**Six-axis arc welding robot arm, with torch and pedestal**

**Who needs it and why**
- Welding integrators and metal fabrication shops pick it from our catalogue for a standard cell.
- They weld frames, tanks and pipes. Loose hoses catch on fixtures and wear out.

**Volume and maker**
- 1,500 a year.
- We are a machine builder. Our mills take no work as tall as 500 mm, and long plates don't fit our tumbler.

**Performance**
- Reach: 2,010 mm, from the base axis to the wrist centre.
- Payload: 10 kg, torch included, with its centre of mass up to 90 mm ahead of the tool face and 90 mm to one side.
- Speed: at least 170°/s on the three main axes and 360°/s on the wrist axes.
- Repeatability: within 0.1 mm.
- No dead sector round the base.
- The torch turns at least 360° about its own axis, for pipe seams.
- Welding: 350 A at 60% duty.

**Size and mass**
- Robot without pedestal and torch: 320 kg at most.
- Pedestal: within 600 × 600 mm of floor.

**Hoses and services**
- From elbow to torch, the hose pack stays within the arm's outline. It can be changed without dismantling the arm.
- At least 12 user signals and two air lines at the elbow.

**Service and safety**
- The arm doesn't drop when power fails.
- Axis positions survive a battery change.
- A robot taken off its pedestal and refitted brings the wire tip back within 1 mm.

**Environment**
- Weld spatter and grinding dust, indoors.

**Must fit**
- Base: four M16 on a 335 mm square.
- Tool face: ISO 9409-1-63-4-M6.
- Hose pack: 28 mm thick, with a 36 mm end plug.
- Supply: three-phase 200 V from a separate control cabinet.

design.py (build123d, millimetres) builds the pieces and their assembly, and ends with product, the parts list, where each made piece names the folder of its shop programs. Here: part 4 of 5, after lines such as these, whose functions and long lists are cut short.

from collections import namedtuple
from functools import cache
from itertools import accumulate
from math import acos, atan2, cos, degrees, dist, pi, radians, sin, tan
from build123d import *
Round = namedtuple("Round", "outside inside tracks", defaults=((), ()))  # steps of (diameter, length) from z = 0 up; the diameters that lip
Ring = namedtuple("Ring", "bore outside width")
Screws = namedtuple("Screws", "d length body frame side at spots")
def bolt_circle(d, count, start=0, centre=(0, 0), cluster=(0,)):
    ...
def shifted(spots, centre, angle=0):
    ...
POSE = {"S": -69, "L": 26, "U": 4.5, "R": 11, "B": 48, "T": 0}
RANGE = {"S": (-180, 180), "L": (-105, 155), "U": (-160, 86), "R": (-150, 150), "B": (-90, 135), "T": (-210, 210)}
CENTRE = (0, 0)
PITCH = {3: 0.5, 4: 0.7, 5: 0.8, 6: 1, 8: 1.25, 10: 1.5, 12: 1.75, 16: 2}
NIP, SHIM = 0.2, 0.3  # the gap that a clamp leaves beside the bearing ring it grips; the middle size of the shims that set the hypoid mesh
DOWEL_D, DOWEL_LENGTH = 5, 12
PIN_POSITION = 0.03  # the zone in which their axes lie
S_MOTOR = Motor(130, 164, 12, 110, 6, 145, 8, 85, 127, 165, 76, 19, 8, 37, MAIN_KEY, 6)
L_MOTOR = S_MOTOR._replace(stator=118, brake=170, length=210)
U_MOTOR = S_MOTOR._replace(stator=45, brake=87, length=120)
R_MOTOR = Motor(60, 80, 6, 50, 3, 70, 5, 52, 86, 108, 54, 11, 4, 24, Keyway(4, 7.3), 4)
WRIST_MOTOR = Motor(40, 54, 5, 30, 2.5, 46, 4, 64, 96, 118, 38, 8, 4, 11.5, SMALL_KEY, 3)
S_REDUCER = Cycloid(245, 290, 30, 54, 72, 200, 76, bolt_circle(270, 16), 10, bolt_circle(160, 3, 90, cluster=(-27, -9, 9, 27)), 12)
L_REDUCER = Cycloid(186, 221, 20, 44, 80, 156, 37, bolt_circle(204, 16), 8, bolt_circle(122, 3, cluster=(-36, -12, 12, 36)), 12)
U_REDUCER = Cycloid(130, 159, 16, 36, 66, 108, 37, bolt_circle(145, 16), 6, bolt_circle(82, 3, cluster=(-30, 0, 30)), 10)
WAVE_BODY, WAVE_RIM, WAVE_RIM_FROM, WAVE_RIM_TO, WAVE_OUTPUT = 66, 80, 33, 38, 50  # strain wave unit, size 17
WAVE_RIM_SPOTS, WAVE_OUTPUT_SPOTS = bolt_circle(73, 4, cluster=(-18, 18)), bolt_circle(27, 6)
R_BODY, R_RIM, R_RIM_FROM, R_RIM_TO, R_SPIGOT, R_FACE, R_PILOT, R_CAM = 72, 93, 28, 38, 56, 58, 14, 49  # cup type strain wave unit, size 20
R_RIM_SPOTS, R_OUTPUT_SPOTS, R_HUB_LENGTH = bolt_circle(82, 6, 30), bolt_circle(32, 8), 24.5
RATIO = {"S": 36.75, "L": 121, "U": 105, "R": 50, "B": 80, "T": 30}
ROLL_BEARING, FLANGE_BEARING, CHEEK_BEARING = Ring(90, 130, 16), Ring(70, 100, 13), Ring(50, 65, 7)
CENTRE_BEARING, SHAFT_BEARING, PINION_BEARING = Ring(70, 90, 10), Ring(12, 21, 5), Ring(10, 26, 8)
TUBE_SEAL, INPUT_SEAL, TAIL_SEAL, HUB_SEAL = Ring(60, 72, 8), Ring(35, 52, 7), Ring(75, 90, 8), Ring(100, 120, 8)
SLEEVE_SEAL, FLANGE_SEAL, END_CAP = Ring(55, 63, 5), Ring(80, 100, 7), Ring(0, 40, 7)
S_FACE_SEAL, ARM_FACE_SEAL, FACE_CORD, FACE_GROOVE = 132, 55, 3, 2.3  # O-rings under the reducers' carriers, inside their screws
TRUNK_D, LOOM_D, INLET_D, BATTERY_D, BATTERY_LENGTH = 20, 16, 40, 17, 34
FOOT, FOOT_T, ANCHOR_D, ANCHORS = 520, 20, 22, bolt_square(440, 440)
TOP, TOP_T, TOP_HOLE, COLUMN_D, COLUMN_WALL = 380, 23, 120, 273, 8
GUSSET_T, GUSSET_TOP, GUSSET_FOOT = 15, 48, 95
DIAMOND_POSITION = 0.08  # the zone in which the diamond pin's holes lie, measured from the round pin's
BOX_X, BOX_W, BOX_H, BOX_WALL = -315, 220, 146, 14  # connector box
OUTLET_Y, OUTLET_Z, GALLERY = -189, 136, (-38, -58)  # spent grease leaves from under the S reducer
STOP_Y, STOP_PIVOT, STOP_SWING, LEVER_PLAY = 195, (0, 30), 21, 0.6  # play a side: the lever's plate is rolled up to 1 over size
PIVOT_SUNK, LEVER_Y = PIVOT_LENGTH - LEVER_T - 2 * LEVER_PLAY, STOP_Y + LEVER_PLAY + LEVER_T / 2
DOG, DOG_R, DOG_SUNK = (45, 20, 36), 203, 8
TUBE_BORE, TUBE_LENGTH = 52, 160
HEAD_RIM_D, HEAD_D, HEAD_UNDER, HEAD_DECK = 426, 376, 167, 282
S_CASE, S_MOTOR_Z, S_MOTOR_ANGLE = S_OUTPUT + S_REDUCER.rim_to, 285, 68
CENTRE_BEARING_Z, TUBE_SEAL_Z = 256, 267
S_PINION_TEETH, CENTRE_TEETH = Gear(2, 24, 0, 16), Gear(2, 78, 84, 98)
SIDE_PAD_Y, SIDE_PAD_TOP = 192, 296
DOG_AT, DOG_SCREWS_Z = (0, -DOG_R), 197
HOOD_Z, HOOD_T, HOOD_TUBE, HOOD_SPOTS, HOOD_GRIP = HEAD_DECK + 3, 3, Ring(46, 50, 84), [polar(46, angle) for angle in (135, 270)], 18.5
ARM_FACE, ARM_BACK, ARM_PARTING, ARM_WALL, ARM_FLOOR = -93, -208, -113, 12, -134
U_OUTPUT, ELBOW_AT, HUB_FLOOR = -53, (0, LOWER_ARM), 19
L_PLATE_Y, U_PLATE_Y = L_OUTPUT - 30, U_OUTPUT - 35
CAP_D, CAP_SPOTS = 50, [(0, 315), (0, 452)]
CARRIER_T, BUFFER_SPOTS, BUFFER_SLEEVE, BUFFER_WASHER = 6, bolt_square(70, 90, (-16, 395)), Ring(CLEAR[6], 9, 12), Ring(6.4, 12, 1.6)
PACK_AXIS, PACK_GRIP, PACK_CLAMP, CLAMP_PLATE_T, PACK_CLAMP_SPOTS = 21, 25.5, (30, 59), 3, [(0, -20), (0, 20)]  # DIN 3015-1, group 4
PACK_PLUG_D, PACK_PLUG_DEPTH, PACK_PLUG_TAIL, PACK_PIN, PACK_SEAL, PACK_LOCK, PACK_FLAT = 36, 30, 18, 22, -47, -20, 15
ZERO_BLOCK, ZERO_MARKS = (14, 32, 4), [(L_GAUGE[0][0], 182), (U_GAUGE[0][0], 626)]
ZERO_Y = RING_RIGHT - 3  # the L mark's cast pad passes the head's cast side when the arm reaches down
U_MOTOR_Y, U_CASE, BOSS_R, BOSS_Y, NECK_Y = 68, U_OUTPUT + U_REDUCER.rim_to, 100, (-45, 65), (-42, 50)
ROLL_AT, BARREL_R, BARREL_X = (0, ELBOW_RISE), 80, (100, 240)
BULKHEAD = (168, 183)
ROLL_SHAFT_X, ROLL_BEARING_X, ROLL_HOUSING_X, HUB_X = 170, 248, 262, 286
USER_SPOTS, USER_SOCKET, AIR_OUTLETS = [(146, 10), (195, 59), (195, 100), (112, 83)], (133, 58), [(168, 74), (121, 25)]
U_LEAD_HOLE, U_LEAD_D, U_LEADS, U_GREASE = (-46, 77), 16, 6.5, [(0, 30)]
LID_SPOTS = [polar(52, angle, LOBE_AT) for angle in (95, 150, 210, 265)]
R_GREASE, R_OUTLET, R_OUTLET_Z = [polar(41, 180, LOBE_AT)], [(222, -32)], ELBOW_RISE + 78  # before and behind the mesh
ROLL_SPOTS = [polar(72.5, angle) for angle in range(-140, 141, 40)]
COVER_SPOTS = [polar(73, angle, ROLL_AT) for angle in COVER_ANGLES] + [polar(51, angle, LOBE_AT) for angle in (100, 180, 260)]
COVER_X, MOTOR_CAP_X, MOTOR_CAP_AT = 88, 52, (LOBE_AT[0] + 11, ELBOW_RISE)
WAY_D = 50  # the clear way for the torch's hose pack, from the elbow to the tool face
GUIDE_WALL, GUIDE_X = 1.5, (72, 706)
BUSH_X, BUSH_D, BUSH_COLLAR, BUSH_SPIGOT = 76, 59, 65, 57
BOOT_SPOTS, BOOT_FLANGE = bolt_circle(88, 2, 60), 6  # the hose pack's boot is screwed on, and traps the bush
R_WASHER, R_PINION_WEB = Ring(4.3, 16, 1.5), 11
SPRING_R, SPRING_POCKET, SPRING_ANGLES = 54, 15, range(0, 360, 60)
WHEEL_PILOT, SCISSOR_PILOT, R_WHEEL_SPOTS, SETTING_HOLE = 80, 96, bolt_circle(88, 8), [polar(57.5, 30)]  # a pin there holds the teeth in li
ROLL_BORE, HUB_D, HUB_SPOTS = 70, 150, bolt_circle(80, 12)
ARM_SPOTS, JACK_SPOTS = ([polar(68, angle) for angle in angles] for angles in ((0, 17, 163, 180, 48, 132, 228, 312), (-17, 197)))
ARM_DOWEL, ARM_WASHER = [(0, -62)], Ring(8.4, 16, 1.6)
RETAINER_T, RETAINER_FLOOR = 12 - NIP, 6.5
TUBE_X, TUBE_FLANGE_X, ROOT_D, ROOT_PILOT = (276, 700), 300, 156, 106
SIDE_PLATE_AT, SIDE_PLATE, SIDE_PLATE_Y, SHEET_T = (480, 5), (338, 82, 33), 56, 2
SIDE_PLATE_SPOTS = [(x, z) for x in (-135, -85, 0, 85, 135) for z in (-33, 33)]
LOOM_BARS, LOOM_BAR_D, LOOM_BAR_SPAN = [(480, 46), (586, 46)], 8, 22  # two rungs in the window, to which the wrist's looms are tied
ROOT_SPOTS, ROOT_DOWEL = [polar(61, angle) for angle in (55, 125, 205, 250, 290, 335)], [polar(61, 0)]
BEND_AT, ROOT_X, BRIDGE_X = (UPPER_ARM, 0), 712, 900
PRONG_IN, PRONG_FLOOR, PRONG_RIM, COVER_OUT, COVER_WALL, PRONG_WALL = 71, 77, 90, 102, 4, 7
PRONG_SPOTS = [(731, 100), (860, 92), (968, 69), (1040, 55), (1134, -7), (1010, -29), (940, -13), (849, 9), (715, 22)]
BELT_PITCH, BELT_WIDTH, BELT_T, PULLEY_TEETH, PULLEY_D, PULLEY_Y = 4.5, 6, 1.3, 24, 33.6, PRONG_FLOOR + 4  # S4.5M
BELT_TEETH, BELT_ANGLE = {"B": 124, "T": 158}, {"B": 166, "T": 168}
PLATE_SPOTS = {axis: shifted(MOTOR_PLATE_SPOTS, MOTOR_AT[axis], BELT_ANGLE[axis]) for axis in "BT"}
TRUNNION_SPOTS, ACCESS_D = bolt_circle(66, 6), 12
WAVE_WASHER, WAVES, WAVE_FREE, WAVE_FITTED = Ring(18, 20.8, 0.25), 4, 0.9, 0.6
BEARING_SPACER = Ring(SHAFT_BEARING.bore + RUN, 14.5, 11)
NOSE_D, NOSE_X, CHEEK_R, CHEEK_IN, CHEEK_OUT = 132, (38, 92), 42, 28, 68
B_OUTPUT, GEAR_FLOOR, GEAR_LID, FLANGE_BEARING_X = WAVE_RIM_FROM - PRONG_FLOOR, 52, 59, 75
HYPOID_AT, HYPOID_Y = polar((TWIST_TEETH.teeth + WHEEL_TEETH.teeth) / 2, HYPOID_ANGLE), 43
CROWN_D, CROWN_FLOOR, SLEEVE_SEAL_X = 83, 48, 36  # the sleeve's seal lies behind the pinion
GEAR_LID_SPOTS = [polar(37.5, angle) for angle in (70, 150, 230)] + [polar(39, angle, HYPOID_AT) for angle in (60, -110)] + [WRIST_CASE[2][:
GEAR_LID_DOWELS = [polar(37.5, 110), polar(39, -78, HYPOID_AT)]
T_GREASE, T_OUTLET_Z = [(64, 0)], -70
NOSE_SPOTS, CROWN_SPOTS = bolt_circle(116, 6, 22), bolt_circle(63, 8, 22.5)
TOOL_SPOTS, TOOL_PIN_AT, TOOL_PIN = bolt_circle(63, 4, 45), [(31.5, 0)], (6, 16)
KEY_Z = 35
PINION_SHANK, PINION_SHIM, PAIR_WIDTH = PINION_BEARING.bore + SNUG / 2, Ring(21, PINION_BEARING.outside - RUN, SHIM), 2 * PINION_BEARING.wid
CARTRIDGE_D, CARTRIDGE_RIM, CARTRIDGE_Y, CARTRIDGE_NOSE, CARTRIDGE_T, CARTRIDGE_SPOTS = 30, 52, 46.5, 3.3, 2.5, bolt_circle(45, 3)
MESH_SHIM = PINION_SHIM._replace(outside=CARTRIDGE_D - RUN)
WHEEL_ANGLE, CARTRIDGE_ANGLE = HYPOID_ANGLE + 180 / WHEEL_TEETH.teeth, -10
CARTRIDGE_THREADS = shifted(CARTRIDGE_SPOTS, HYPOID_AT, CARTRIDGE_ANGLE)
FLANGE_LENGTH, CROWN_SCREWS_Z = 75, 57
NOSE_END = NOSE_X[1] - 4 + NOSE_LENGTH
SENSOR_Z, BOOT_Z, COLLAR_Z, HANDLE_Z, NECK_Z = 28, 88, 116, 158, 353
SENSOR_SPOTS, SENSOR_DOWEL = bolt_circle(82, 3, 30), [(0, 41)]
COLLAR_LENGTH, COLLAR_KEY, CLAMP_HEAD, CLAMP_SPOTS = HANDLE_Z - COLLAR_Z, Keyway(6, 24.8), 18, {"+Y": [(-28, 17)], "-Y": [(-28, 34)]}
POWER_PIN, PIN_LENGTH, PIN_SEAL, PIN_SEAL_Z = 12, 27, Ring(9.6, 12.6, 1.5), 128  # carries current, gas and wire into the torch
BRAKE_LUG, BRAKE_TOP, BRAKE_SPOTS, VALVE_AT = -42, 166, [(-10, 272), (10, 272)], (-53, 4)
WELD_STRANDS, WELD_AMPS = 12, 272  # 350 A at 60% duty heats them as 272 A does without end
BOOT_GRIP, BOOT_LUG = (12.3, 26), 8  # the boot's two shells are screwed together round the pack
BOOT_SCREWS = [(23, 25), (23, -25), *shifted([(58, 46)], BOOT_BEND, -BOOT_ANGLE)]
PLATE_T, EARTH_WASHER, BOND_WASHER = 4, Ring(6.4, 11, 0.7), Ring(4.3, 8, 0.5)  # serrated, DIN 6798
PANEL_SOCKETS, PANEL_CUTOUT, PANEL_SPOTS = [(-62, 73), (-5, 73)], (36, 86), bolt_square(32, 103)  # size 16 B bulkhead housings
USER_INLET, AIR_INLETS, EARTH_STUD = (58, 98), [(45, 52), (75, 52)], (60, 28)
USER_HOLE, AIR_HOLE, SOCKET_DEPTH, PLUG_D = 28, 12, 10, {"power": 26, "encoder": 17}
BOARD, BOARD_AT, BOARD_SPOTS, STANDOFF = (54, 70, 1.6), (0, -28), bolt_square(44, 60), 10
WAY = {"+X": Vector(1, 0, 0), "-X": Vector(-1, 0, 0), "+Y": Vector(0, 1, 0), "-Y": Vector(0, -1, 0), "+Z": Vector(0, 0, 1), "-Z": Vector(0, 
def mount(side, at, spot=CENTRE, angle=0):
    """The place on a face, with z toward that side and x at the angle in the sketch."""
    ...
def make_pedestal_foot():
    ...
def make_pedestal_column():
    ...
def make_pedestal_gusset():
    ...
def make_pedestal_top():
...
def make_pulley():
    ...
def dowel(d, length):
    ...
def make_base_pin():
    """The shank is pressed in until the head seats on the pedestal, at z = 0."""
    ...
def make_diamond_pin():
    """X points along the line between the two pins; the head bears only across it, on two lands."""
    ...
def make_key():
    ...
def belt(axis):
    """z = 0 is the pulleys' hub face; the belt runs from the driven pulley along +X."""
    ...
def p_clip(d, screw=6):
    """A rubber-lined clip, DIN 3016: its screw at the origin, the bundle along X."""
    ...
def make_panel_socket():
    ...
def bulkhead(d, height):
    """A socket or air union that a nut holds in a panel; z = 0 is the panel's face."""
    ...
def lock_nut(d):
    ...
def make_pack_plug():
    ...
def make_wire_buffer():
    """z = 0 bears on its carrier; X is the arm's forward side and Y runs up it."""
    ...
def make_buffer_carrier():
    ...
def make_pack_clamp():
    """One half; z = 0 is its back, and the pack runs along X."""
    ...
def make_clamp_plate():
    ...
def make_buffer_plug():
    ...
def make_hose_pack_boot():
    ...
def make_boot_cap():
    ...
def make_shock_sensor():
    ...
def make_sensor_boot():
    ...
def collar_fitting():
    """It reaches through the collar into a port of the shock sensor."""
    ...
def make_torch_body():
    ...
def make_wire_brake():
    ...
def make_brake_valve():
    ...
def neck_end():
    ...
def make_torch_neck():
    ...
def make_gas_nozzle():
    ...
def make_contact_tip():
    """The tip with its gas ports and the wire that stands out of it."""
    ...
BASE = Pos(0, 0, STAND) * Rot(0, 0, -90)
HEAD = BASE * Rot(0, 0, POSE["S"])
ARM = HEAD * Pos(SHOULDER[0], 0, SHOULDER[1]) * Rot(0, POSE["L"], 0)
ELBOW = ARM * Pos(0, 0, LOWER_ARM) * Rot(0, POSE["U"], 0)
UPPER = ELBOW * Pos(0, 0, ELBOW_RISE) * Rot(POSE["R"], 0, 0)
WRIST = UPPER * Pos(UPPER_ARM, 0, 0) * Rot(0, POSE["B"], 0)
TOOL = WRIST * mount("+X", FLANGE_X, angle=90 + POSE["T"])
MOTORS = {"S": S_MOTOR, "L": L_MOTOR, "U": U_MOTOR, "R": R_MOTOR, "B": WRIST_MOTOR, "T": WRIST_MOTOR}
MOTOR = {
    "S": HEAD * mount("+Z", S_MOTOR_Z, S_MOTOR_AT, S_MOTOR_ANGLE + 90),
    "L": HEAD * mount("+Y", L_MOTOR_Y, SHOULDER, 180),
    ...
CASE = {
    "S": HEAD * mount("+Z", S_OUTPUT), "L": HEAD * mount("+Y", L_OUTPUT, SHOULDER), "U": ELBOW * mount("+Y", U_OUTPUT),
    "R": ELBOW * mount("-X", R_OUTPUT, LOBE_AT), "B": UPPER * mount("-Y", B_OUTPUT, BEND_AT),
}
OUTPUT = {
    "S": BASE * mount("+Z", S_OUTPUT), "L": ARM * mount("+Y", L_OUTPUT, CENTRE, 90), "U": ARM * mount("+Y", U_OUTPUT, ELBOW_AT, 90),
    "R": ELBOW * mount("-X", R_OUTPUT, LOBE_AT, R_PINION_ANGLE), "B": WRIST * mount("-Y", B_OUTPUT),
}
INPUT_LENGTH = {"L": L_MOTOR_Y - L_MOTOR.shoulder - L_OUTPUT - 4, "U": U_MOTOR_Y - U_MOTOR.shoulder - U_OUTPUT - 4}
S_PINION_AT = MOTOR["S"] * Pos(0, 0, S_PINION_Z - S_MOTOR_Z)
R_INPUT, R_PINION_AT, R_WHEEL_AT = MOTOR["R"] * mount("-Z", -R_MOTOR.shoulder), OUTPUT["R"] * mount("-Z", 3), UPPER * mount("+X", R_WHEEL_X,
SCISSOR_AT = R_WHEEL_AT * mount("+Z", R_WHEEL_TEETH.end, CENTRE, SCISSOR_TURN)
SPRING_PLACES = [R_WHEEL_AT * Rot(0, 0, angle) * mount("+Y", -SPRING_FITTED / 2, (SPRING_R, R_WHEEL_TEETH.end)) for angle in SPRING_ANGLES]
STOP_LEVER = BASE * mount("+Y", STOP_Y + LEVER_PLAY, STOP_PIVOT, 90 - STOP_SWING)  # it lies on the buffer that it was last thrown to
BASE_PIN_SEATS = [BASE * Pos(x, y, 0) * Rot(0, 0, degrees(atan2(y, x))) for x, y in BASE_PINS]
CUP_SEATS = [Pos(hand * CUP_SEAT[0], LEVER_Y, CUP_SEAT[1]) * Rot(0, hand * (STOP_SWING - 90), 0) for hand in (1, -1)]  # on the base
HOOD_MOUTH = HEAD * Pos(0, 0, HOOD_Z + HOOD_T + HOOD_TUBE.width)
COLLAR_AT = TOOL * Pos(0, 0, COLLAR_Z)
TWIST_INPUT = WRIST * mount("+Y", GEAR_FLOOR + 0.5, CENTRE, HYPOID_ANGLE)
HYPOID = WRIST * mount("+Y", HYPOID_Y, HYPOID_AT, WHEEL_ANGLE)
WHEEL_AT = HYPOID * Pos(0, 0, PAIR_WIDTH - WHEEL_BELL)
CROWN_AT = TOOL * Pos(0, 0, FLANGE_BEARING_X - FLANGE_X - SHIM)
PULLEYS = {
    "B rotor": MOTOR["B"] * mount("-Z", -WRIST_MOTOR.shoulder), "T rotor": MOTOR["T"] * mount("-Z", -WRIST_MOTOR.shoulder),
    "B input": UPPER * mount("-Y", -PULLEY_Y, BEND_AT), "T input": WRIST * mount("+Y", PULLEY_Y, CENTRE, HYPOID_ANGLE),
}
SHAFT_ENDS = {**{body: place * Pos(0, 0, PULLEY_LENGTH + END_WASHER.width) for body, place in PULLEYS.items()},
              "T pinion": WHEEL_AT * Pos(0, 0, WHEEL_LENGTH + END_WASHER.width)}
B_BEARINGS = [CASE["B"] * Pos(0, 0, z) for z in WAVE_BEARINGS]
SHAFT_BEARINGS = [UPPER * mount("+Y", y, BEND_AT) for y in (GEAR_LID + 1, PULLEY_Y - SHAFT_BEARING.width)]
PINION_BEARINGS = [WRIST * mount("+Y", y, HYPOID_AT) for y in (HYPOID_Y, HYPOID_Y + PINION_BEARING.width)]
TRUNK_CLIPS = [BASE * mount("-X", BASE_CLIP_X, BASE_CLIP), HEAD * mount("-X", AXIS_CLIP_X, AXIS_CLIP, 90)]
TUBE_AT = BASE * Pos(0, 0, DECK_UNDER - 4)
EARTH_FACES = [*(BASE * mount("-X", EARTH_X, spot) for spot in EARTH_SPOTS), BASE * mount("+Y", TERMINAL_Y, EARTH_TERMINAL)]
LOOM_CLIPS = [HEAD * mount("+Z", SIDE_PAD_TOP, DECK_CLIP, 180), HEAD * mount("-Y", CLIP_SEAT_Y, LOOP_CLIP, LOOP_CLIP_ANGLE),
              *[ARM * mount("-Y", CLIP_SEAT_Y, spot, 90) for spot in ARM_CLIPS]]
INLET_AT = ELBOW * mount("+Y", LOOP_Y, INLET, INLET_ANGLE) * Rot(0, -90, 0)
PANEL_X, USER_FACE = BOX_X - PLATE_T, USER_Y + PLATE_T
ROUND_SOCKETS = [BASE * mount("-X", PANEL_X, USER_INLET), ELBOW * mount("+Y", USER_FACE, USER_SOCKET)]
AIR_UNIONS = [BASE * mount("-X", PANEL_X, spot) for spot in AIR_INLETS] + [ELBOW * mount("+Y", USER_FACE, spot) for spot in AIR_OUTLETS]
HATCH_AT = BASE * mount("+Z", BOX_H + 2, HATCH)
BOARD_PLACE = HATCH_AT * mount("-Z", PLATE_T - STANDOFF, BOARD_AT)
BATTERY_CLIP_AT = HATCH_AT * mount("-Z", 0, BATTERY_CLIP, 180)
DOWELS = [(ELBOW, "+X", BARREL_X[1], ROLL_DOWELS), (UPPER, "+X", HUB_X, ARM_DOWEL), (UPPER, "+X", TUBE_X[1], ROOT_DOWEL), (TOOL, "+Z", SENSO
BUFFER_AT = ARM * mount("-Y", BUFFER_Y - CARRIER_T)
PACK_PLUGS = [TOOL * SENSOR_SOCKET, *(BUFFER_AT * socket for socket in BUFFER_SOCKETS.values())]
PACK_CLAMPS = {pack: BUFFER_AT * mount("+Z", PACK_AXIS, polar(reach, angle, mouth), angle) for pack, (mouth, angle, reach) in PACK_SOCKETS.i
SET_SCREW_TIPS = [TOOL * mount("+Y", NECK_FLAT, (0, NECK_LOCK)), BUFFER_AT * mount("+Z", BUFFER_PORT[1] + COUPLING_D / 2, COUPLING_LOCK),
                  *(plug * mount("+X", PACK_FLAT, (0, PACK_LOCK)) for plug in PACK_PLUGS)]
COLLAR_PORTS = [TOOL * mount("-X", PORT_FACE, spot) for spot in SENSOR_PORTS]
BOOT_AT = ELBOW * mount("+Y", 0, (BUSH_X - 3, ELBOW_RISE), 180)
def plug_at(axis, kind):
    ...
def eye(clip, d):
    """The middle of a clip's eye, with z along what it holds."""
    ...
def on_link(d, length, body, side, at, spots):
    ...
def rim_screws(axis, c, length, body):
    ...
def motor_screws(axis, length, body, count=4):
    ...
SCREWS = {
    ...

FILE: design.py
    "buffer": Screws(6, 20, "lower arm", BUFFER_AT, "+Z", BUFFER_SLEEVE.width + BUFFER_WASHER.width, BUFFER_SPOTS),
    **{f"{pack} pack clamp": Screws(6, 50, "lower arm", clamp, "+Z", PACK_AXIS + CLAMP_PLATE_T, PACK_CLAMP_SPOTS) for pack, clamp in PACK_CLAMPS.items()},
    "U case": rim_screws("U", U_REDUCER, 35, "elbow"),
    "U motor": motor_screws("U", 25, "elbow"),
    "U input": Screws(6, 25, "U rotor", MOTOR["U"], "-Z", -55, [CENTRE]),
    "U grease": on_link(8, 10, "elbow", "-Z", -BOSS_R - 3, U_GREASE),
    "R case": Screws(5, 20, "elbow", CASE["R"], "-Z", R_RIM_FROM, R_RIM_SPOTS),
    "R motor": motor_screws("R", 16, "elbow"),
    "R input": Screws(4, 12, "R rotor", R_INPUT, "+Z", R_HUB_LENGTH + R_WASHER.width, [CENTRE]),
    "R pinion": Screws(6, 16, "R output", R_PINION_AT, "+Z", R_PINION_WEB, R_OUTPUT_SPOTS),
    "R wheel": Screws(4, 16, "upper arm", R_WHEEL_AT, "-Z", 0, R_WHEEL_SPOTS),
    "roll ring": on_link(5, 40, "elbow", "+X", ROLL_HOUSING_X + NIP + RETAINER_FLOOR, shifted(ROLL_SPOTS, ROLL_AT)),
    "roll lid": on_link(5, 20, "elbow", "+X", BARREL_X[1] + 10, LID_SPOTS),
    "R grease": on_link(6, 10, "elbow", "+X", BARREL_X[1] + 10, R_GREASE),
    "R outlet": on_link(6, 10, "elbow", "+Z", R_OUTLET_Z, R_OUTLET),
    "boot": on_link(5, 16, "elbow", "-X", BUSH_X - BOOT_FLANGE, shifted(BOOT_SPOTS, ROLL_AT)),
    "boot cap": Screws(4, 16, "elbow", BOOT_AT, "+Z", BOOT_LUG, BOOT_SCREWS),
    "elbow cover": on_link(4, 20, "elbow", "-X", COVER_X + 2, COVER_SPOTS),
    "user plate": on_link(4, 10, "elbow", "+Y", USER_FACE, USER_SPOTS),
    "hub": on_link(5, 30, "upper arm", "+X", HUB_X - 6, HUB_SPOTS),
    "upper arm": on_link(8, 25, "upper arm", "+X", TUBE_FLANGE_X + ARM_WASHER.width, ARM_SPOTS),
    "side plate": on_link(4, 10, "upper arm", "+Y", SIDE_PLATE_Y + SHEET_T, shifted(SIDE_PLATE_SPOTS, SIDE_PLATE_AT)),
    "fork top": on_link(6, 25, "upper arm", "+X", ROOT_X, ROOT_SPOTS[:2]),
    "fork": on_link(6, 25, "upper arm", "+X", ROOT_X, ROOT_SPOTS[2:]),
    "B case": Screws(3, 10, "upper arm", CASE["B"], "+Z", WAVE_RIM_TO, WAVE_RIM_SPOTS),
    "trunnion": on_link(4, 10, "upper arm", "+Y", PULLEY_Y, shifted(TRUNNION_SPOTS, BEND_AT)),
    "B motor": motor_screws("B", 10, "upper arm", 2),
    "T motor": motor_screws("T", 10, "upper arm", 2),
    "B plate": on_link(4, 10, "upper arm", "-Y", -PULLEY_Y, PLATE_SPOTS["B"]),
    "T plate": on_link(4, 10, "upper arm", "+Y", PULLEY_Y, PLATE_SPOTS["T"]),
    "left cover": on_link(4, 12, "upper arm", "+Y", PRONG_RIM + 4, PRONG_SPOTS),
    "right cover": on_link(4, 12, "upper arm", "-Y", -PRONG_RIM - 4, PRONG_SPOTS),
    "B output": on_link(5, 25, "wrist", "+Y", -CHEEK_IN, WAVE_OUTPUT_SPOTS),
    "cartridge": on_link(3, 10, "wrist", "+Y", CARTRIDGE_Y + CARTRIDGE_T, CARTRIDGE_THREADS),
    "gear lid": on_link(3, 12, "wrist", "+Y", CHEEK_OUT - 3.5, GEAR_LID_SPOTS),
    "nose ring": on_link(4, 25, "wrist", "+X", NOSE_END - 2, NOSE_SPOTS),
    "T grease": on_link(6, 12, "wrist", "+Z", NOSE_D / 2 + 2, T_GREASE),
    "T outlet": on_link(6, 12, "wrist", "-Z", T_OUTLET_Z, T_GREASE),
    "crown wheel": on_link(4, 25, "flange", "+Z", CROWN_SCREWS_Z - FLANGE_LENGTH, CROWN_SPOTS),
    "torch adapter": on_link(6, 25, "flange", "+Z", SENSOR_Z - 12, TOOL_SPOTS),
    "shock sensor": on_link(5, 30, "flange", "+Z", SENSOR_Z + 20, SENSOR_SPOTS),
    "sensor clamp": Screws(5, 30, "flange", COLLAR_AT, "+Y", CLAMP_HEAD, CLAMP_SPOTS["+Y"]),
    "torch clamp": Screws(5, 30, "flange", COLLAR_AT, "-Y", -CLAMP_HEAD, CLAMP_SPOTS["-Y"]),
    "wire brake": on_link(4, 20, "flange", "-X", BRAKE_LUG, BRAKE_SPOTS),
}


def screws(d, length):
    return [s.frame * mount(s.side, s.at, spot) * cap_screw(d, length) for s in SCREWS.values() if s[:2] == (d, length) for spot in s.spots]


def screw_names(joint):
    size = SCREWS[joint][:2]
    owners = [name for name, s in SCREWS.items() if s[:2] == size for _ in s.spots]
    return [f"Screw M{size[0]}x{size[1]}-{k}" for k, name in enumerate(owners, 1) if name == joint]


def copies(places, piece):
    return [place * piece for place in places]


# ---- Words for the product's description
BLUE, BLACK, WHITE = "#1460b4 paint", "#1c1d1f paint", "#d9d8cc paint"


def at(frame, *point):
    return [round(c, 3) for c in (frame * Pos(*point or (0, 0, 0))).position]


def toward(frame, side):
    return [round(c, 6) for c in (frame * Pos(WAY.get(side) or Vector(side).normalized())).position - frame.position]


def named(*names):
    return [name if name[-1].isdigit() or name[0] == "@" else name + "-1" for name in names]


def numbered(name, *numbers):
    return [f"{name}-{k}" for k in numbers]


def made(material, finish, *names):
    return {name: {"folder": name.lower().replace(" ", "_"), "material": material, "finish": finish} for name in names}


def bought(name, finish, material, grams, threads=()):
    return {"bought": name, "finish": finish, "material": material, "grams": grams, **({"threads": threads} if threads else {})}


def thread(d, start, end, male=False, frame=Location()):
    return {"male": male, "d": d, "pitch": PITCH.get(d, 1), "from": at(frame, *start), "to": at(frame, *end)}


def tapped(d, spots, start, depth):
    return [thread(d, (*spot, start), (*spot, start + depth)) for spot in spots]


def lock_thread(socket, outside):
    return thread(6, (outside, 0, PACK_LOCK), (PACK_PLUG_D / 2, 0, PACK_LOCK), frame=socket)


def pin_tolerances(holes, face, register, pilot=None):
    """Pin holes are placed from the face that the piece seats on (A) and from its register (B), which may be a pilot of the same joint."""
    features = [{"at": at(mount(holes.side, holes.at, spot), 0, 0, -2), "d": holes.d, "size": "H7", "position": PIN_POSITION} for spot in holes.spots]
    return {"datums": [list(face), list(register)], "features": features + [{"at": list(register), "size": pilot, "position": PIN_POSITION}] * bool(pilot)}


def base_pin_tolerances(holes):
    """The diamond pin's hole (C) is placed from the mounting face (A) and from the round pin's hole (B)."""
    round_hole, diamond_hole = (mount(holes.side, holes.at, spot) for spot in holes.spots)
    return {"datums": [at(round_hole, holes.d, 0, 0), *(at(hole, holes.d / 2, 0, -4) for hole in (round_hole, diamond_hole))],
            "features": [{"at": at(round_hole, 0, 0, -4), "d": holes.d, "size": "H7"},
                         {"at": at(diamond_hole, 0, 0, -4), "d": holes.d, "size": "H7", "position": DIAMOND_POSITION}]}


def motor_pieces(prefix, m, rating, grams):
    name = f"AC servo motor 200 V {rating} with shaft seal, 24 V brake and absolute encoder"
    return {
        f"{prefix} stator": bought(name, BLACK, "steel", 0.58 * grams),
        f"{prefix} rotor": bought(name, "steel", "steel", 0.22 * grams, tapped(m.end_screw, [CENTRE], -m.shoulder - m.reach, 3.5 * m.end_screw)),
        f"{prefix} brake": bought(name, BLACK, "steel", 0.16 * grams),
        f"{prefix} encoder": bought(name, "#2c2e30 plastic", "PBT-GF30", 0.04 * grams),
    }


def motor_copies(axis, parts=("stator", "brake", "encoder")):
    return [f"Wrist {part}-{1 + (axis == 'T')}" if axis in "BT" else f"{axis} {part}-1" for part in parts]


def cycloid_pieces(axis, c, size, grams, gear, gear_grams):
    name = f"cycloidal reducer {size} {RATIO[axis]}:1 with main bearings"
    return {
        f"{axis} reducer case": bought(name, "blackened steel", "steel", 0.4 * grams),
        f"{axis} reducer carrier": bought(name, "steel", "steel", 0.6 * grams, tapped(c.carrier_screw, c.carrier_spots, 0, 2 * c.carrier_screw)),
        f"{axis} {gear}": bought(name, "steel", "steel", gear_grams),
        f"{axis} O-ring": {"bought": f"ORING {o_ring_bore(c):g}x2", "material": "rubber NBR"},
    }


def wave_pieces(axis, kind, grams, output_threads, input_threads=(), bearing_grams=0):
    name = f"strain wave reducer {RATIO[axis]}:1, {kind}"
    case, flexspline, generator = grams
    return {
        f"{axis} reducer case": bought(name, "steel", "steel", case),
        f"{axis} flexspline": bought(name, "steel", "steel", flexspline, output_threads),
        f"{axis} wave generator": bought(name, "steel", "steel", generator, input_threads),
        **(bearing_pieces(f"{axis} input", name, bearing_grams) if bearing_grams else {}),
    }


def bearing_pieces(prefix, name, grams):
    return {f"{prefix} bearing {ring} ring": bought(name, "steel", "bearing steel 100Cr6", share * grams) for ring, share in (("outer", 0.65), ("inner", 0.35))}


def rings(prefix, k=1):
    return [f"{prefix} bearing {ring} ring-{k}" for ring in ("outer", "inner")]


def rubber(name, grams):
    return bought(name, "black rubber", "rubber NBR", grams)


def panel_thread(d, male):
    return [{"male": male, "d": d, "pitch": 1, "from": [0, 0, 0], "to": [0, 0, -SOCKET_DEPTH if male else 4]}]


def hinge(name, on, moves, frame, side="+Z"):
    travel = {"range": [limit - POSE[name] for limit in RANGE[name]]} if name in RANGE else {}
    return {"name": name, "type": "hinge", "on": on, "moves": moves, "at": at(frame), "axis": toward(frame, side), **travel}


def put(frame, side, travel, *names):
    return {"put": named(*names), "from": toward(frame, side), "travel": travel}


def lead(frame, moves, *names):
    return {"put": named(*names), "path": [[a - b for a, b in zip(at(frame, *move), at(frame))] for move in moves]}


def fasten(joint):
    s = SCREWS[joint]
    return put(s.frame, s.side, s.length + 60, *screw_names(joint))


def group(name, first, *steps):
    return {"group": name, "steps": [{"put": named(*first)}, *steps]}


def whole_motor(axis):
    return motor_copies(axis, ("stator", "rotor", "brake", "encoder"))


def end_copies(body):
    return [f"End {part}-{list(SHAFT_ENDS).index(body) + 1}" for part in ("washer", "screw")]


def pulley_copies(body):
    return [f"Pulley-{list(PULLEYS).index(body) + 1}", *end_copies(body)]


def stack(frame, names):
    return [put(frame, "+Z", 30, name) for name in names]


def main_drive_steps(axis, k):
    """Reducer with its input gear from one side of the housing; seal and motor from the other."""
    return [
        group(f"{axis} reducer", [f"{axis} reducer case", f"{axis} reducer carrier", f"{axis} input gear"], {"put": [f"{axis} O-ring-1"], "in_place": "opened"}),
        put(MOTOR[axis], "+Z", 250, f"Input seal-{k - 1}"), put(CASE[axis], "-Z", 250, f"@{axis} reducer"), fasten(f"{axis} case"),
        put(MOTOR[axis], "+Z", 280, *whole_motor(axis)), fasten(f"{axis} motor"), fasten(f"{axis} input"), fasten(f"{axis} grease"),
    ]


def wrist_motor_steps(axis, k):
    return [
        group(f"{axis} motor", whole_motor(axis), put(MOTOR[axis], "-Z", 30, f"Motor plate-{k}"), fasten(f"{axis} motor"),
              *stack(PULLEYS[f"{axis} rotor"], pulley_copies(f"{axis} rotor"))),
        put(MOTOR[axis], "-Z", 150, f"@{axis} motor"), fasten(f"{axis} plate"),
        # The belt is hooked over the motor's pulley, goes on with the other, and is tensioned by the motor plate
        *stack(PULLEYS[f"{axis} input"], pulley_copies(f"{axis} input")), {"put": [f"{axis} belt-1"], "in_place": "wound"},
    ]


def pack_plug_steps(k):
    return [group(f"pack plug {k}", [f"Pack plug-{k}"], {"put": [f"Plug O-ring-{k}"], "in_place": "opened"}),
            put(PACK_PLUGS[k - 1], "+Z", 60, f"@pack plug {k}"), put(PACK_PLUGS[k - 1], "+X", 50, f"Set screw-{k + 2}")]


def pack_clamp_steps(pack, k):
    return [put(PACK_CLAMPS[pack], "+X", 40, f"Pack clamp-{2 * k - 1}"), *stack(PACK_CLAMPS[pack], [f"Pack clamp-{2 * k}", f"Clamp plate-{k}"]), fasten(f"{pack} pack clamp")]


# ---- Wiring
MOTOR_WIRE = {"S": ("AWG16", 10.7), "L": ("2.5 mm2", 15), "U": ("AWG18", 6.9), **dict.fromkeys("RBT", ("AWG22", 1.6))}  # size, rated A rms
USER_WIRES, DATA_D, HOSE_D = 14, 2.6, 6
CONTROL_CORES = {"SHOCK_A": "black", "SHOCK_B": "white", "VALVE+": "brown", "VALVE-": "blue"}
WRIST_PLUGS = {"power": ("Micro-Fit 2x6", -7), "encoder": ("Micro-Fit 2x7", 17)}  # the housing, and its height in the upper arm
OVERHEAD = (-110, -340, 1900)  # from the base to the cell's fixed support for the supply hose pack


def way(frame, *points):
    return [at(frame, *point) for point in points]


def sleeved(*via):
    return {"via": list(via), "cover": "sleeve"}


def hold(frame, point, along, **words):
    return {"at": at(frame, *point), "along": toward(frame, along), **words}

def end(on, by, frame, point, out, **words):
    return {"on": named(on)[0], "by": by, "at": at(frame, *point), "out": toward(frame, out), **words}


def motor_end(axis, kind):
    on, power = motor_copies(axis, ["brake" if kind == "power" else "encoder"])[0], kind == "power"
    if axis in "SLU":
        d, plug = PLUG_D[kind], f"{kind.title()} plug-{'SLU'.index(axis) + 1}"
        return end(on, "M23 6" if power else "M12 8", plug_at(axis, kind), (1.6 * d, 0, 0.8 * d), "+X", drawn=plug, fitted_in_place=True, keyed="axis label")
    x, z = motor_sockets(MOTORS[axis])[not power]
    return end(on, "Micro-Fit 2x3" if power else "JST PHD 8", MOTOR[axis], (x, 0, z), "+X", row=toward(MOTOR[axis], "+Z"), keyed="axis label",
               **({"after": "T belt-1"} if axis == "T" else {}))


def wrist_plug(kind, out, mates):
    """Half of a plug pair behind the side plate, where the fork's wiring parts from the arm's."""
    by, z = WRIST_PLUGS[kind]
    return {"by": by, "body": "upper arm", "at": at(UPPER, 535, 39, z), "out": toward(UPPER, out), "row": toward(UPPER, "+Z"), "mates": mates}


def bar_tie(kind, bar):
    return hold(UPPER, (bar[0], bar[1] - LOOM_BAR_D / 2 - 3.5, SIDE_PLATE_AT[1] + (4 if kind == "encoder" else -4)), "+X", tie="Upper arm-1")


def clipped(clip, d, name, joint):
    return hold(eye(clip, d), (), "+Z", by=name, after=screw_names(joint)[-1])


def socket_end(name, plate, by, place, **words):
    return end(plate, by, place, (0, 0, -SOCKET_DEPTH), "-Z", drawn=name, fitted_in_place=True, **words)


def on_motor(axis, kind, pin):
    return f"{axis} {kind}.{pin}"


def on_arm(axis, kind, pin):
    """The internal harness ends at the motor, or at the wrist's plug."""
    return f"wrist {kind}.{6 * 'BT'.index(axis) + pin}" if axis in "BT" else on_motor(axis, kind, pin)


def on_base(axis, kind, pin):
    k = list(MOTORS).index(axis)
    if kind == "power":
        return f"power.{6 * k + pin}"
    return f"backup.{2 * k + pin - 2}" if pin in (3, 4) else f"signal.{4 * k + (pin if pin < 3 else pin - 2)}"


def motor_wires(axis, kind, start, finish):
    size, amps = MOTOR_WIRE[axis]
    wires = {"power": [(f"{axis}_U", f"{size} red", amps), (f"{axis}_V", f"{size} white", amps), (f"{axis}_W", f"{size} black", amps), ("PE", f"{size} green-yellow", 0),
                       (f"{axis}_BRAKE+", "AWG22 orange", 0.4), (f"{axis}_BRAKE-", "AWG22 grey", 0.4)],
             "encoder": [("+5V", "AWG24 red", 0.12), ("0V", "AWG24 black", 0.12), ("BAT+", "AWG26 brown", 0.001), ("BAT-", "AWG26 blue", 0.001)]}
    return [[net, start(axis, kind, pin), finish(axis, kind, pin), wire + " PTFE flex" + " 600 V" * (kind == "power"), load]
            for pin, (net, wire, load) in enumerate(wires[kind], 1)]


def data_cable(axis, start, finish):
    """Its screen is earthed at the signal socket's shell, and passes the wrist's plug on a spare pin"""
    ends = [[place(axis, "encoder", pin).split(".") for place in (start, finish)] for pin in (5, 6)]
    return {"kind": "2x0.14 screened twisted torsion robot cable", "d": DATA_D, "from": ends[0][0][0], "to": ends[0][1][0],
            "cores": [[f"{axis}_DATA{pole}", first[1], last[1], colour, 0.02] for (first, last), pole, colour in zip(ends, "+-", ("white", "green"))]}


def pack_end(k):
    """Where the pack enters its plug: the hoses in the middle, the copper round them, the control cores in its gaps."""
    spots = bolt_circle(22, WELD_STRANDS) + bolt_circle(29, len(CONTROL_CORES), 180 / WELD_STRANDS)
    return end(f"Pack plug-{k}", "mould", PACK_PLUGS[k - 1], (0, 0, PACK_PLUG_TAIL), "+Z",
               pins={str(pin): at(PACK_PLUGS[k - 1], *spot, PACK_PLUG_TAIL) for pin, spot in enumerate(spots, 1)})


def pack_hold(pack, k):
    return hold(PACK_CLAMPS[pack], (), "+X", by=f"Pack clamp-{2 * k}", after=screw_names(f"{pack} pack clamp")[-1])


def welding_wires():
    return [["WELD+", f"in.{pin}", f"out.{pin}", "6 mm2 black silicone flex", WELD_AMPS / WELD_STRANDS] for pin in range(1, WELD_STRANDS + 1)]


def welding_hoses():
    return [{"kind": f"black {kind}", "d": d, "from": "in", "to": "out"} for kind, d in (("PTFE wire liner hose", 6), ("silicone gas hose 6x4", 6), ("PTFE air hose", 4))]


def control_wires(finish):
    return [[net, f"control.{pin}", f"{finish}.{WELD_STRANDS + pin}", f"0.5 mm2 {colour} silicone flex", 0.1] for pin, (net, colour) in enumerate(CONTROL_CORES.items(), 1)]


if __name__ == "__main__":
    assembly = Compound(children=[
        Pos(0, 0, 0) * make_pedestal_foot(),  # Pedestal foot-1
        Pos(0, 0, FOOT_T) * make_pedestal_column(),  # Pedestal column-1
        *copies([Rot(0, 0, 90 * k) * mount("-Y", GUSSET_T / 2, (COLUMN_D / 2, FOOT_T)) for k in range(4)], make_pedestal_gusset()),  # Pedestal gusset
        BASE * Pos(0, 0, -TOP_T) * make_pedestal_top(),  # Pedestal top-1
        BASE_PIN_SEATS[0] * make_base_pin(),  # Base pin-1
        BASE_PIN_SEATS[1] * make_diamond_pin(),  # Diamond pin-1

        BASE * make_base(),  # Base-1
        TUBE_AT * make_centre_tube(),  # Centre tube-1
        *copies([TUBE_AT * mount("-Z", 0), TUBE_AT * mount("+Z", TUBE_LENGTH)], grommet(TUBE_BORE - 8, TUBE_BORE + 1, 8)),  # Tube liner
        BASE * mount("-Y", OUTLET_Y, (0, OUTLET_Z)) * set_screw(16),  # Grease plug-1
        STOP_LEVER * make_stop_lever(),  # Stop lever-1
        *copies([BASE * seat for seat in CUP_SEATS], make_stop_buffer()),  # Stop buffer
        BASE * mount("+Y", STOP_Y - PIVOT_SUNK, STOP_PIVOT) * make_pivot_screw(),  # Pivot screw-1
        BASE * mount("+X", PANEL_X) * make_connector_plate(),  # Connector plate-1
        *copies([BASE * mount("-X", PANEL_X, spot) for spot in PANEL_SOCKETS], make_panel_socket()),  # Panel socket
        *copies(ROUND_SOCKETS, bulkhead(USER_HOLE, 16)),  # User socket
        *copies([place * mount("-Z", -PLATE_T) for place in ROUND_SOCKETS], lock_nut(USER_HOLE)),  # Socket nut
        *copies(AIR_UNIONS, bulkhead(AIR_HOLE, 10)),  # Air union
        *copies([place * mount("-Z", -PLATE_T) for place in AIR_UNIONS], lock_nut(AIR_HOLE)),  # Union nut
        *copies(EARTH_FACES, washer(EARTH_WASHER)),  # Earth washer
        BASE * mount("+X", BOX_X, EARTH_STUD) * washer(BOND_WASHER),  # Bond washer-1
        HATCH_AT * make_battery_plate(),  # Battery plate-1
        *copies([BOARD_PLACE * Pos(*spot, -STANDOFF) for spot in BOARD_SPOTS], washer(Ring(3, 4.2, STANDOFF))),  # Standoff
        BOARD_PLACE * make_battery_board(),  # Battery board-1
        BATTERY_CLIP_AT * p_clip(BATTERY_D, 4),  # Battery clip-1
        eye(BATTERY_CLIP_AT, BATTERY_D) * Pos(0, 0, -BATTERY_LENGTH / 2) * round_piece(Round([(BATTERY_D, BATTERY_LENGTH)])),  # Battery-1
        *copies(TRUNK_CLIPS, p_clip(TRUNK_D)),  # Harness clip
        *copies(LOOM_CLIPS, p_clip(LOOM_D)),  # Loom clip

        OUTPUT["S"] * cycloid_carrier(S_REDUCER),  # S reducer carrier-1
        CASE["S"] * cycloid_case(S_REDUCER),  # S reducer case-1
        CASE["S"] * Rot(0, 0, S_MOTOR_ANGLE + 180 / CENTRE_TEETH.teeth) * make_s_centre_gear(),  # S centre gear-1
        CASE["S"] * Pos(0, 0, o_ring_z(S_REDUCER)) * o_ring(o_ring_bore(S_REDUCER)),  # S O-ring-1
        OUTPUT["S"] * Pos(0, 0, -FACE_GROOVE / 2) * o_ring(S_FACE_SEAL, FACE_CORD),  # Deck O-ring-1
        HEAD * Pos(0, 0, CENTRE_BEARING_Z) * outer_ring(CENTRE_BEARING),  # Centre bearing outer ring-1
        HEAD * Pos(0, 0, CENTRE_BEARING_Z) * inner_ring(CENTRE_BEARING),  # Centre bearing inner ring-1
        HEAD * make_turning_head(),  # Turning head-1
        HEAD * Pos(*DOG_AT, HEAD_UNDER + DOG_SUNK - DOG[2]) * make_stop_dog(),  # Stop dog-1
        HEAD * Pos(0, 0, HOOD_Z) * make_hood_flange(),  # Hood flange-1
        HEAD * Pos(0, 0, HOOD_Z + HOOD_T) * make_hood_tube(),  # Hood tube-1
        HOOD_MOUTH * grommet(HOOD_GRIP, HOOD_TUBE.bore + 1, 8),  # Hood grommet-1
        HEAD * mount("-Z", TUBE_SEAL_Z + TUBE_SEAL.width) * lip_seal(TUBE_SEAL),  # Tube seal-1
        MOTOR["S"] * stator(S_MOTOR),  # S stator-1
        MOTOR["S"] * rotor(S_MOTOR),  # S rotor-1
        MOTOR["S"] * brake(S_MOTOR),  # S brake-1
        MOTOR["S"] * encoder(S_MOTOR),  # S encoder-1
        S_PINION_AT * make_s_pinion(),  # S pinion-1
        S_PINION_AT * Pos(0, 0, 4) * washer(Ring(6.6, 22, 2)),  # Pinion washer-1
        HEAD * Pos(0, 0, SIDE_PAD_TOP) * make_transport_bracket(),  # Transport bracket-1
        *copies([plug_at(axis, "power") for axis in "SLU"], make_power_plug()),  # Power plug
        *copies([plug_at(axis, "encoder") for axis in "SLU"], make_encoder_plug()),  # Encoder plug

        CASE["L"] * cycloid_case(L_REDUCER),  # L reducer case-1
        OUTPUT["L"] * cycloid_carrier(L_REDUCER),  # L reducer carrier-1
        MOTOR["L"] * Pos(0, 0, -L_MOTOR.shoulder - INPUT_LENGTH["L"]) * input_gear(INPUT_LENGTH["L"]),  # L input gear-1
        CASE["L"] * Pos(0, 0, o_ring_z(L_REDUCER)) * o_ring(o_ring_bore(L_REDUCER)),  # L O-ring-1
        *copies([MOTOR[axis] * mount("-Z", -10) for axis in "LU"], lip_seal(INPUT_SEAL)),  # Input seal
        MOTOR["L"] * stator(L_MOTOR),  # L stator-1
        MOTOR["L"] * rotor(L_MOTOR),  # L rotor-1
        MOTOR["L"] * brake(L_MOTOR),  # L brake-1
        MOTOR["L"] * encoder(L_MOTOR),  # L encoder-1
        ARM * make_lower_arm(),  # Lower arm-1
        *copies([OUTPUT[axis] * Pos(0, 0, -FACE_GROOVE / 2) for axis in "LU"], o_ring(ARM_FACE_SEAL, FACE_CORD)),  # Arm O-ring
        ARM * mount("-Y", L_PLATE_Y, CENTRE, 90) * make_l_load_plate(),  # L load plate-1
        ARM * mount("-Y", U_PLATE_Y, ELBOW_AT, 90) * make_u_load_plate(),  # U load plate-1
        *copies([ARM * mount("+Y", ARM_FACE, spot) for spot in CAP_SPOTS], blanking_cap(CAP_D, ARM_WALL)),  # Core cap
        *copies([ARM * mount("+Y", ZERO_Y, spot) for spot in ZERO_MARKS], make_zero_mark()),  # Zero mark
        BUFFER_AT * Pos(0, 0, -CARRIER_T) * make_buffer_carrier(),  # Buffer carrier-1
        BUFFER_AT * make_wire_buffer(),  # Wire buffer-1
        *copies([BUFFER_AT * Pos(*spot) for spot in BUFFER_SPOTS], washer(BUFFER_SLEEVE)),  # Buffer sleeve
        *copies([BUFFER_AT * Pos(*spot, BUFFER_SLEEVE.width) for spot in BUFFER_SPOTS], washer(BUFFER_WASHER)),  # Buffer washer
        *copies([clamp * mount(side, at) for clamp in PACK_CLAMPS.values() for side, at in (("+Z", -PACK_AXIS), ("-Z", PACK_AXIS))], make_pack_clamp()),  # Pack clamp
        *copies([clamp * Pos(0, 0, PACK_AXIS) for clamp in PACK_CLAMPS.values()], make_clamp_plate()),  # Clamp plate
        *copies(PACK_PLUGS, make_pack_plug()),  # Pack plug
        *copies([plug * Pos(0, 0, PACK_SEAL) for plug in PACK_PLUGS], o_ring(PIN_SEAL.bore, PIN_SEAL.width)),  # Plug O-ring
        BUFFER_AT * make_buffer_plug(),  # Buffer coupling-1

        OUTPUT["U"] * cycloid_carrier(U_REDUCER),  # U reducer carrier-1
        CASE["U"] * cycloid_case(U_REDUCER),  # U reducer case-1
        MOTOR["U"] * Pos(0, 0, -U_MOTOR.shoulder - INPUT_LENGTH["U"]) * input_gear(INPUT_LENGTH["U"]),  # U input gear-1
        CASE["U"] * Pos(0, 0, o_ring_z(U_REDUCER)) * o_ring(o_ring_bore(U_REDUCER)),  # U O-ring-1
        MOTOR["U"] * stator(U_MOTOR),  # U stator-1
        MOTOR["U"] * rotor(U_MOTOR),  # U rotor-1
        MOTOR["U"] * brake(U_MOTOR),  # U brake-1
        MOTOR["U"] * encoder(U_MOTOR),  # U encoder-1
        ELBOW * make_elbow_housing(),  # Elbow housing-1
        ELBOW * make_elbow_cover(),  # Elbow cover-1
        ELBOW * mount("-X", COVER_X + 2, ROLL_AT) * make_guide_bush(),  # Guide bush-1
        ELBOW * mount("-Y", USER_FACE) * make_user_plate(),  # User plate-1
        INLET_AT * grommet(LOOM_D, INLET_D + 1, 6, 3),  # Inlet grommet-1
        ELBOW * mount("+Y", U_MOTOR_Y - 4, U_LEAD_HOLE) * grommet(U_LEADS, U_LEAD_D + 0.6, 6),  # Lead grommet-1

        MOTOR["R"] * stator(R_MOTOR),  # R stator-1
        MOTOR["R"] * rotor(R_MOTOR),  # R rotor-1
        MOTOR["R"] * brake(R_MOTOR),  # R brake-1
        MOTOR["R"] * encoder(R_MOTOR),  # R encoder-1
        R_INPUT * make_r_wave_generator(),  # R wave generator-1
        R_INPUT * Pos(0, 0, R_HUB_LENGTH) * washer(R_WASHER),  # R input washer-1
        CASE["R"] * make_r_reducer_case(),  # R reducer case-1
        OUTPUT["R"] * make_r_flexspline(),  # R flexspline-1
        R_PINION_AT * make_r_pinion(),  # R pinion-1
        R_WHEEL_AT * make_r_wheel(),  # R wheel-1
        SCISSOR_AT * make_scissor_wheel(),  # Scissor wheel-1
        *copies(SPRING_PLACES, make_scissor_spring()),  # Scissor spring
        ELBOW * mount("+X", BULKHEAD[1] - 9, ROLL_AT) * lip_seal(TAIL_SEAL),  # Tail seal-1
        UPPER * mount("+X", ROLL_SHAFT_X) * make_roll_shaft(),  # Roll shaft-1
        ELBOW * make_roll_housing(),  # Roll housing-1
        UPPER * mount("+X", ROLL_BEARING_X) * outer_ring(ROLL_BEARING),  # Roll bearing outer ring-1
        UPPER * mount("+X", ROLL_BEARING_X) * inner_ring(ROLL_BEARING),  # Roll bearing inner ring-1
        ELBOW * mount("+X", ROLL_HOUSING_X + NIP, ROLL_AT) * make_roll_retainer(),  # Roll retainer-1
        ELBOW * mount("-X", ROLL_HOUSING_X + NIP + RETAINER_T, ROLL_AT) * lip_seal(HUB_SEAL),  # Hub seal-1
        UPPER * mount("+X", HUB_X - 26) * make_roll_hub(),  # Roll hub-1
        *copies([frame * mount(side, face - DOWEL_LENGTH / 2, spot) for frame, side, face, spots in DOWELS for spot in spots], dowel(DOWEL_D, DOWEL_LENGTH)),  # Dowel

        UPPER * make_upper_arm(),  # Upper arm-1
        *copies([UPPER * mount("+X", TUBE_FLANGE_X, spot) for spot in ARM_SPOTS], washer(ARM_WASHER)),  # Arm washer
        UPPER * mount("+Y", SIDE_PLATE_Y, SIDE_PLATE_AT) * make_side_plate(),  # Side plate-1
        UPPER * mount("+X", GUIDE_X[0]) * make_guide_tube(),  # Guide tube-1
        UPPER * make_fork(),  # Fork-1
        UPPER * make_left_fork_cover(),  # Left fork cover-1
        UPPER * make_right_fork_cover(),  # Right fork cover-1
        *copies([UPPER * mount("+X", BRIDGE_X, spot) for spot in ROOT_SPOTS[:2]], blanking_cap(ACCESS_D, 6)),  # Key hole cap
        *copies([MOTOR[axis] for axis in "BT"], stator(WRIST_MOTOR)),  # Wrist stator
        *copies([MOTOR[axis] for axis in "BT"], rotor(WRIST_MOTOR)),  # Wrist rotor
        *copies([MOTOR[axis] for axis in "BT"], brake(WRIST_MOTOR)),  # Wrist brake
        *copies([MOTOR[axis] for axis in "BT"], encoder(WRIST_MOTOR)),  # Wrist encoder
        *copies([MOTOR[axis] * mount("-Z", 0) for axis in "BT"], make_motor_plate()),  # Motor plate
        *copies(PULLEYS.values(), make_pulley()),  # Pulley
        *copies(SHAFT_ENDS.values(), make_end_washer()),  # End washer
        *copies(SHAFT_ENDS.values(), make_end_screw()),  # End screw
        UPPER * mount("-Y", -PULLEY_Y, BEND_AT, BELT_ANGLE["B"]) * belt("B"),  # B belt-1
        UPPER * mount("+Y", PULLEY_Y, BEND_AT, BELT_ANGLE["T"]) * belt("T"),  # T belt-1
        CASE["B"] * make_wave_case(),  # B reducer case-1
        CASE["B"] * make_b_wave_generator(),  # B wave generator-1
        *copies(B_BEARINGS, outer_ring(SHAFT_BEARING)),  # B input bearing outer ring
        *copies(B_BEARINGS, inner_ring(SHAFT_BEARING)),  # B input bearing inner ring
        OUTPUT["B"] * make_wave_output(),  # B flexspline-1
        SHAFT_BEARINGS[0] * make_trunnion(),  # Trunnion-1
        *copies(SHAFT_BEARINGS, outer_ring(SHAFT_BEARING)),  # Shaft bearing outer ring
        *copies(SHAFT_BEARINGS, inner_ring(SHAFT_BEARING)),  # Shaft bearing inner ring
        SHAFT_BEARINGS[0] * Pos(0, 0, SHAFT_BEARING.width) * washer(BEARING_SPACER),  # Bearing spacer-1
        SHAFT_BEARINGS[1] * Pos(0, 0, -WAVE_FITTED) * make_wave_washer(),  # Wave washer-1
        TWIST_INPUT * make_twist_shaft(),  # Twist shaft-1
        TWIST_INPUT * mount("+X", 2.2, (0, KEY_Z)) * make_key(),  # Key-1

        WRIST * make_wrist_body(),  # Wrist body-1
        WRIST * make_gear_lid(),  # Gear lid-1
        *copies([WRIST * mount("+Y", GEAR_LID - 4, spot) for spot in GEAR_LID_DOWELS], dowel(3, 10)),  # Lid dowel
        WRIST * mount("+Y", GEAR_LID) * outer_ring(CHEEK_BEARING),  # Cheek bearing outer ring-1
        WRIST * mount("+Y", GEAR_LID) * inner_ring(CHEEK_BEARING),  # Cheek bearing inner ring-1
        WRIST * mount("+Y", GEAR_FLOOR - 8) * make_end_cap(),  # End cap-1
        HYPOID * make_hypoid_pinion(),  # Hypoid pinion-1
        WHEEL_AT * make_twist_wheel(),  # Twist wheel-1
        WRIST * mount("+Y", CARTRIDGE_Y - CARTRIDGE_NOSE, HYPOID_AT, CARTRIDGE_ANGLE) * make_pinion_cartridge(),  # Pinion cartridge-1
        *copies(PINION_BEARINGS, outer_ring(PINION_BEARING)),  # Pinion bearing outer ring
        *copies(PINION_BEARINGS, inner_ring(PINION_BEARING)),  # Pinion bearing inner ring
        WRIST * mount("+X", SLEEVE_SEAL_X) * lip_seal(SLEEVE_SEAL),  # Sleeve seal-1
        HYPOID * Pos(0, 0, -SHIM) * washer(MESH_SHIM),  # Mesh shim-1
        HYPOID * Pos(0, 0, PAIR_WIDTH) * washer(PINION_SHIM),  # Pinion shim-1
        CROWN_AT * make_crown_wheel(),  # Crown wheel-1
        CROWN_AT * make_crown_shim(),  # Crown shim-1
        WRIST * mount("+X", FLANGE_BEARING_X) * outer_ring(FLANGE_BEARING),  # Flange bearing outer ring-1
        WRIST * mount("+X", FLANGE_BEARING_X) * inner_ring(FLANGE_BEARING),  # Flange bearing inner ring-1
        TOOL * Pos(0, 0, -FLANGE_LENGTH) * make_tool_flange(),  # Tool flange-1
        TOOL * mount("-Z", -FLANGE_LENGTH) * grommet(WAY_D - 6, WAY_D + 1, 8),  # Flange liner-1
        WRIST * mount("+X", NOSE_X[1] - 4) * make_nose_ring(),  # Nose ring-1
        WRIST * mount("-X", NOSE_END) * lip_seal(FLANGE_SEAL),  # Flange seal-1

        TOOL * Pos(0, 0, -4) * make_torch_adapter(),  # Torch adapter-1
        TOOL * Pos(*TOOL_PIN_AT[0], -TOOL_PIN[1] / 2) * dowel(*TOOL_PIN),  # Tool pin-1
        TOOL * make_shock_sensor(),  # Shock sensor-1
        TOOL * make_sensor_boot(),  # Sensor boot-1
        COLLAR_AT * make_torch_collar(),  # Torch collar-1
        *copies([tip * Pos(0, 0, 16) for tip in SET_SCREW_TIPS], set_screw(6)),  # Set screw
        COLLAR_PORTS[0] * collar_fitting(),  # Hose fitting-1
        COLLAR_PORTS[1] * collar_fitting(),  # Lead gland-1
        TOOL * make_torch_body(),  # Torch body-1
        TOOL * Pos(0, 0, PIN_SEAL_Z) * o_ring(PIN_SEAL.bore, PIN_SEAL.width),  # Torch O-ring-1
        TOOL * make_wire_brake(),  # Wire brake-1
        TOOL * make_brake_valve(),  # Brake valve-1
        TOOL * make_torch_neck(),  # Torch neck-1
        TOOL * neck_end() * make_contact_tip(),  # Contact tip-1
        TOOL * neck_end() * make_gas_nozzle(),  # Gas nozzle-1
        BOOT_AT * make_hose_pack_boot(),  # Hose pack boot-1
        BOOT_AT * make_boot_cap(),  # Boot cap-1

        *screws(3, 6),  # Screw M3x6
        *screws(3, 10),  # Screw M3x10
        *screws(3, 12),  # Screw M3x12
        *screws(4, 6),  # Screw M4x6
        *screws(4, 8),  # Screw M4x8
        *screws(4, 10),  # Screw M4x10
        *screws(4, 12),  # Screw M4x12
        *screws(4, 16),  # Screw M4x16
        *screws(4, 20),  # Screw M4x20
        *screws(4, 25),  # Screw M4x25
        *screws(5, 16),  # Screw M5x16
        *screws(5, 20),  # Screw M5x20
        *screws(5, 25),  # Screw M5x25
        *screws(5, 30),  # Screw M5x30
        *screws(5, 40),  # Screw M5x40
        *screws(6, 10),  # Screw M6x10
        *screws(6, 12),  # Screw M6x12
        *screws(6, 16),  # Screw M6x16
        *screws(6, 20),  # Screw M6x20

        *screws(6, 25),  # Screw M6x25
        *screws(6, 35),  # Screw M6x35
        *screws(6, 50),  # Screw M6x50
        *screws(8, 10),  # Screw M8x10
        *screws(8, 25),  # Screw M8x25
        *screws(8, 40),  # Screw M8x40
        *screws(10, 40),  # Screw M10x40
        *screws(10, 55),  # Screw M10x55
        *screws(12, 20),  # Screw M12x20
        *screws(12, 45),  # Screw M12x45
        *screws(12, 55),  # Screw M12x55
        *screws(16, 50),  # Screw M16x50
    ])

    HYPOID_SET = f"hypoid reducer gear set {RATIO['T']}:1, lapped"
    WIRE_BRAKE = "pneumatic wire brake for MIG torch, with 24 V valve"
    WIRE_BUFFER = "welding wire buffer with two central sockets for 350 A, gas, wire and air, two 4-pole control sockets and steel sleeves for its screws"
    SEALS = {"Tube": TUBE_SEAL, "Input": INPUT_SEAL, "Tail": TAIL_SEAL, "Hub": HUB_SEAL, "Sleeve": SLEEVE_SEAL, "Flange": FLANGE_SEAL}
    GUSSETS, ARM_WASHERS = numbered("Pedestal gusset", 1, 2, 3, 4), numbered("Arm washer", *range(1, len(ARM_SPOTS) + 1))
    SPRINGS = numbered("Scissor spring", *range(1, len(SPRING_ANGLES) + 1))
    BODIES = {
        "base": ["Pedestal foot", "Base"],
        "stop lever": ["Stop lever"],
        "head": ["Turning head", "S reducer case", "S O-ring", "Centre bearing outer ring", "Tube seal", "Transport bracket", "L reducer case", "L O-ring", "Input seal-1",
                 *motor_copies("S"), *motor_copies("L"), *numbered("Power plug", 1, 2), *numbered("Encoder plug", 1, 2),
                 "Harness clip-2", *numbered("Loom clip", 1, 2), "Stop dog", "Hood flange", "Hood tube", "Hood grommet"],
        "lower arm": ["Lower arm", "L reducer carrier", "U reducer carrier", "Wire buffer", "Buffer coupling", "Set screw-2", "L load plate", "U load plate",
                      *numbered("Arm O-ring", 1, 2), *numbered("Core cap", 1, 2), *numbered("Zero mark", 1, 2), *numbered("Loom clip", 3, 4),
                      "Buffer carrier", *[f"{name}-{k}" for name in ("Buffer sleeve", "Buffer washer", "Pack clamp") for k in (1, 2, 3, 4)],
                      *numbered("Clamp plate", 1, 2), *numbered("Pack plug", 2, 3), *numbered("Plug O-ring", 2, 3), *numbered("Set screw", 4, 5)],
        "elbow": ["Elbow housing", "U reducer case", "U O-ring", "Input seal-2", *motor_copies("U"), "Power plug-3", "Encoder plug-3", "Elbow cover",
                  "Guide bush", "User plate", "User socket-2", "Socket nut-2", *numbered("Air union", 3, 4), *numbered("Union nut", 3, 4),
                  "Inlet grommet", "Lead grommet", "Hose pack boot", "Boot cap", *motor_copies("R"), "R reducer case", "Tail seal", "Roll housing",
                  "Roll bearing outer ring", "Roll retainer", "Hub seal", *numbered("Dowel", 1, 2)],
        "upper arm": ["Upper arm", "Roll shaft", "R wheel", "Scissor wheel", *SPRINGS, "Roll bearing inner ring", "Roll hub", *numbered("Dowel", 3, 4), *ARM_WASHERS, "Side plate",
                      "Guide tube", "Fork", "Left fork cover", "Right fork cover", *numbered("Key hole cap", 1, 2), *motor_copies("B"), *motor_copies("T"),
                      *numbered("Motor plate", 1, 2), "B belt", "T belt", "B reducer case", "B input bearing outer ring-2", "Trunnion",
                      *numbered("Shaft bearing outer ring", 1, 2), "Wave washer", "Cheek bearing inner ring"],
        "wrist": ["Wrist body", "B flexspline", "B input bearing outer ring-1", "Gear lid", *numbered("Lid dowel", 1, 2), "Cheek bearing outer ring", "End cap",
                  "Pinion cartridge", *numbered("Pinion bearing outer ring", 1, 2), "Mesh shim", "Pinion shim",
                  "Sleeve seal", "Flange bearing outer ring", "Nose ring", "Flange seal"],
        "flange": ["Tool flange", "Flange liner", "Crown wheel", "Crown shim", "Flange bearing inner ring", "Torch adapter", "Shock sensor", "Sensor boot", "Torch collar",
                   "Tool pin", "Dowel-5", "Set screw-1", "Hose fitting", "Lead gland", "Torch body", "Torch O-ring", "Wire brake", "Brake valve",
                   "Torch neck", "Contact tip", "Gas nozzle", "Pack plug-1", "Plug O-ring-1", "Set screw-3"],
        "S centre gear": ["S centre gear", "Centre bearing inner ring"],
        "S rotor": ["S rotor", "S pinion", "Pinion washer"],
        "L rotor": ["L rotor", "L input gear"],
        "U rotor": ["U rotor", "U input gear"],
        "R output": ["R flexspline", "R pinion"],
        "R rotor": ["R rotor", "R wave generator", "R input washer"],
        "B input": ["B wave generator", *numbered("B input bearing inner ring", 1, 2), *pulley_copies("B input")],
        "B rotor": ["Wrist rotor-1", *pulley_copies("B rotor")],
        "T pinion": ["Hypoid pinion", "Twist wheel", *numbered("Pinion bearing inner ring", 1, 2), *end_copies("T pinion")],
        "T input": ["Twist shaft", "Key", "Bearing spacer", *numbered("Shaft bearing inner ring", 1, 2), *pulley_copies("T input")],
        "T rotor": ["Wrist rotor-2", *pulley_copies("T rotor")],
    }
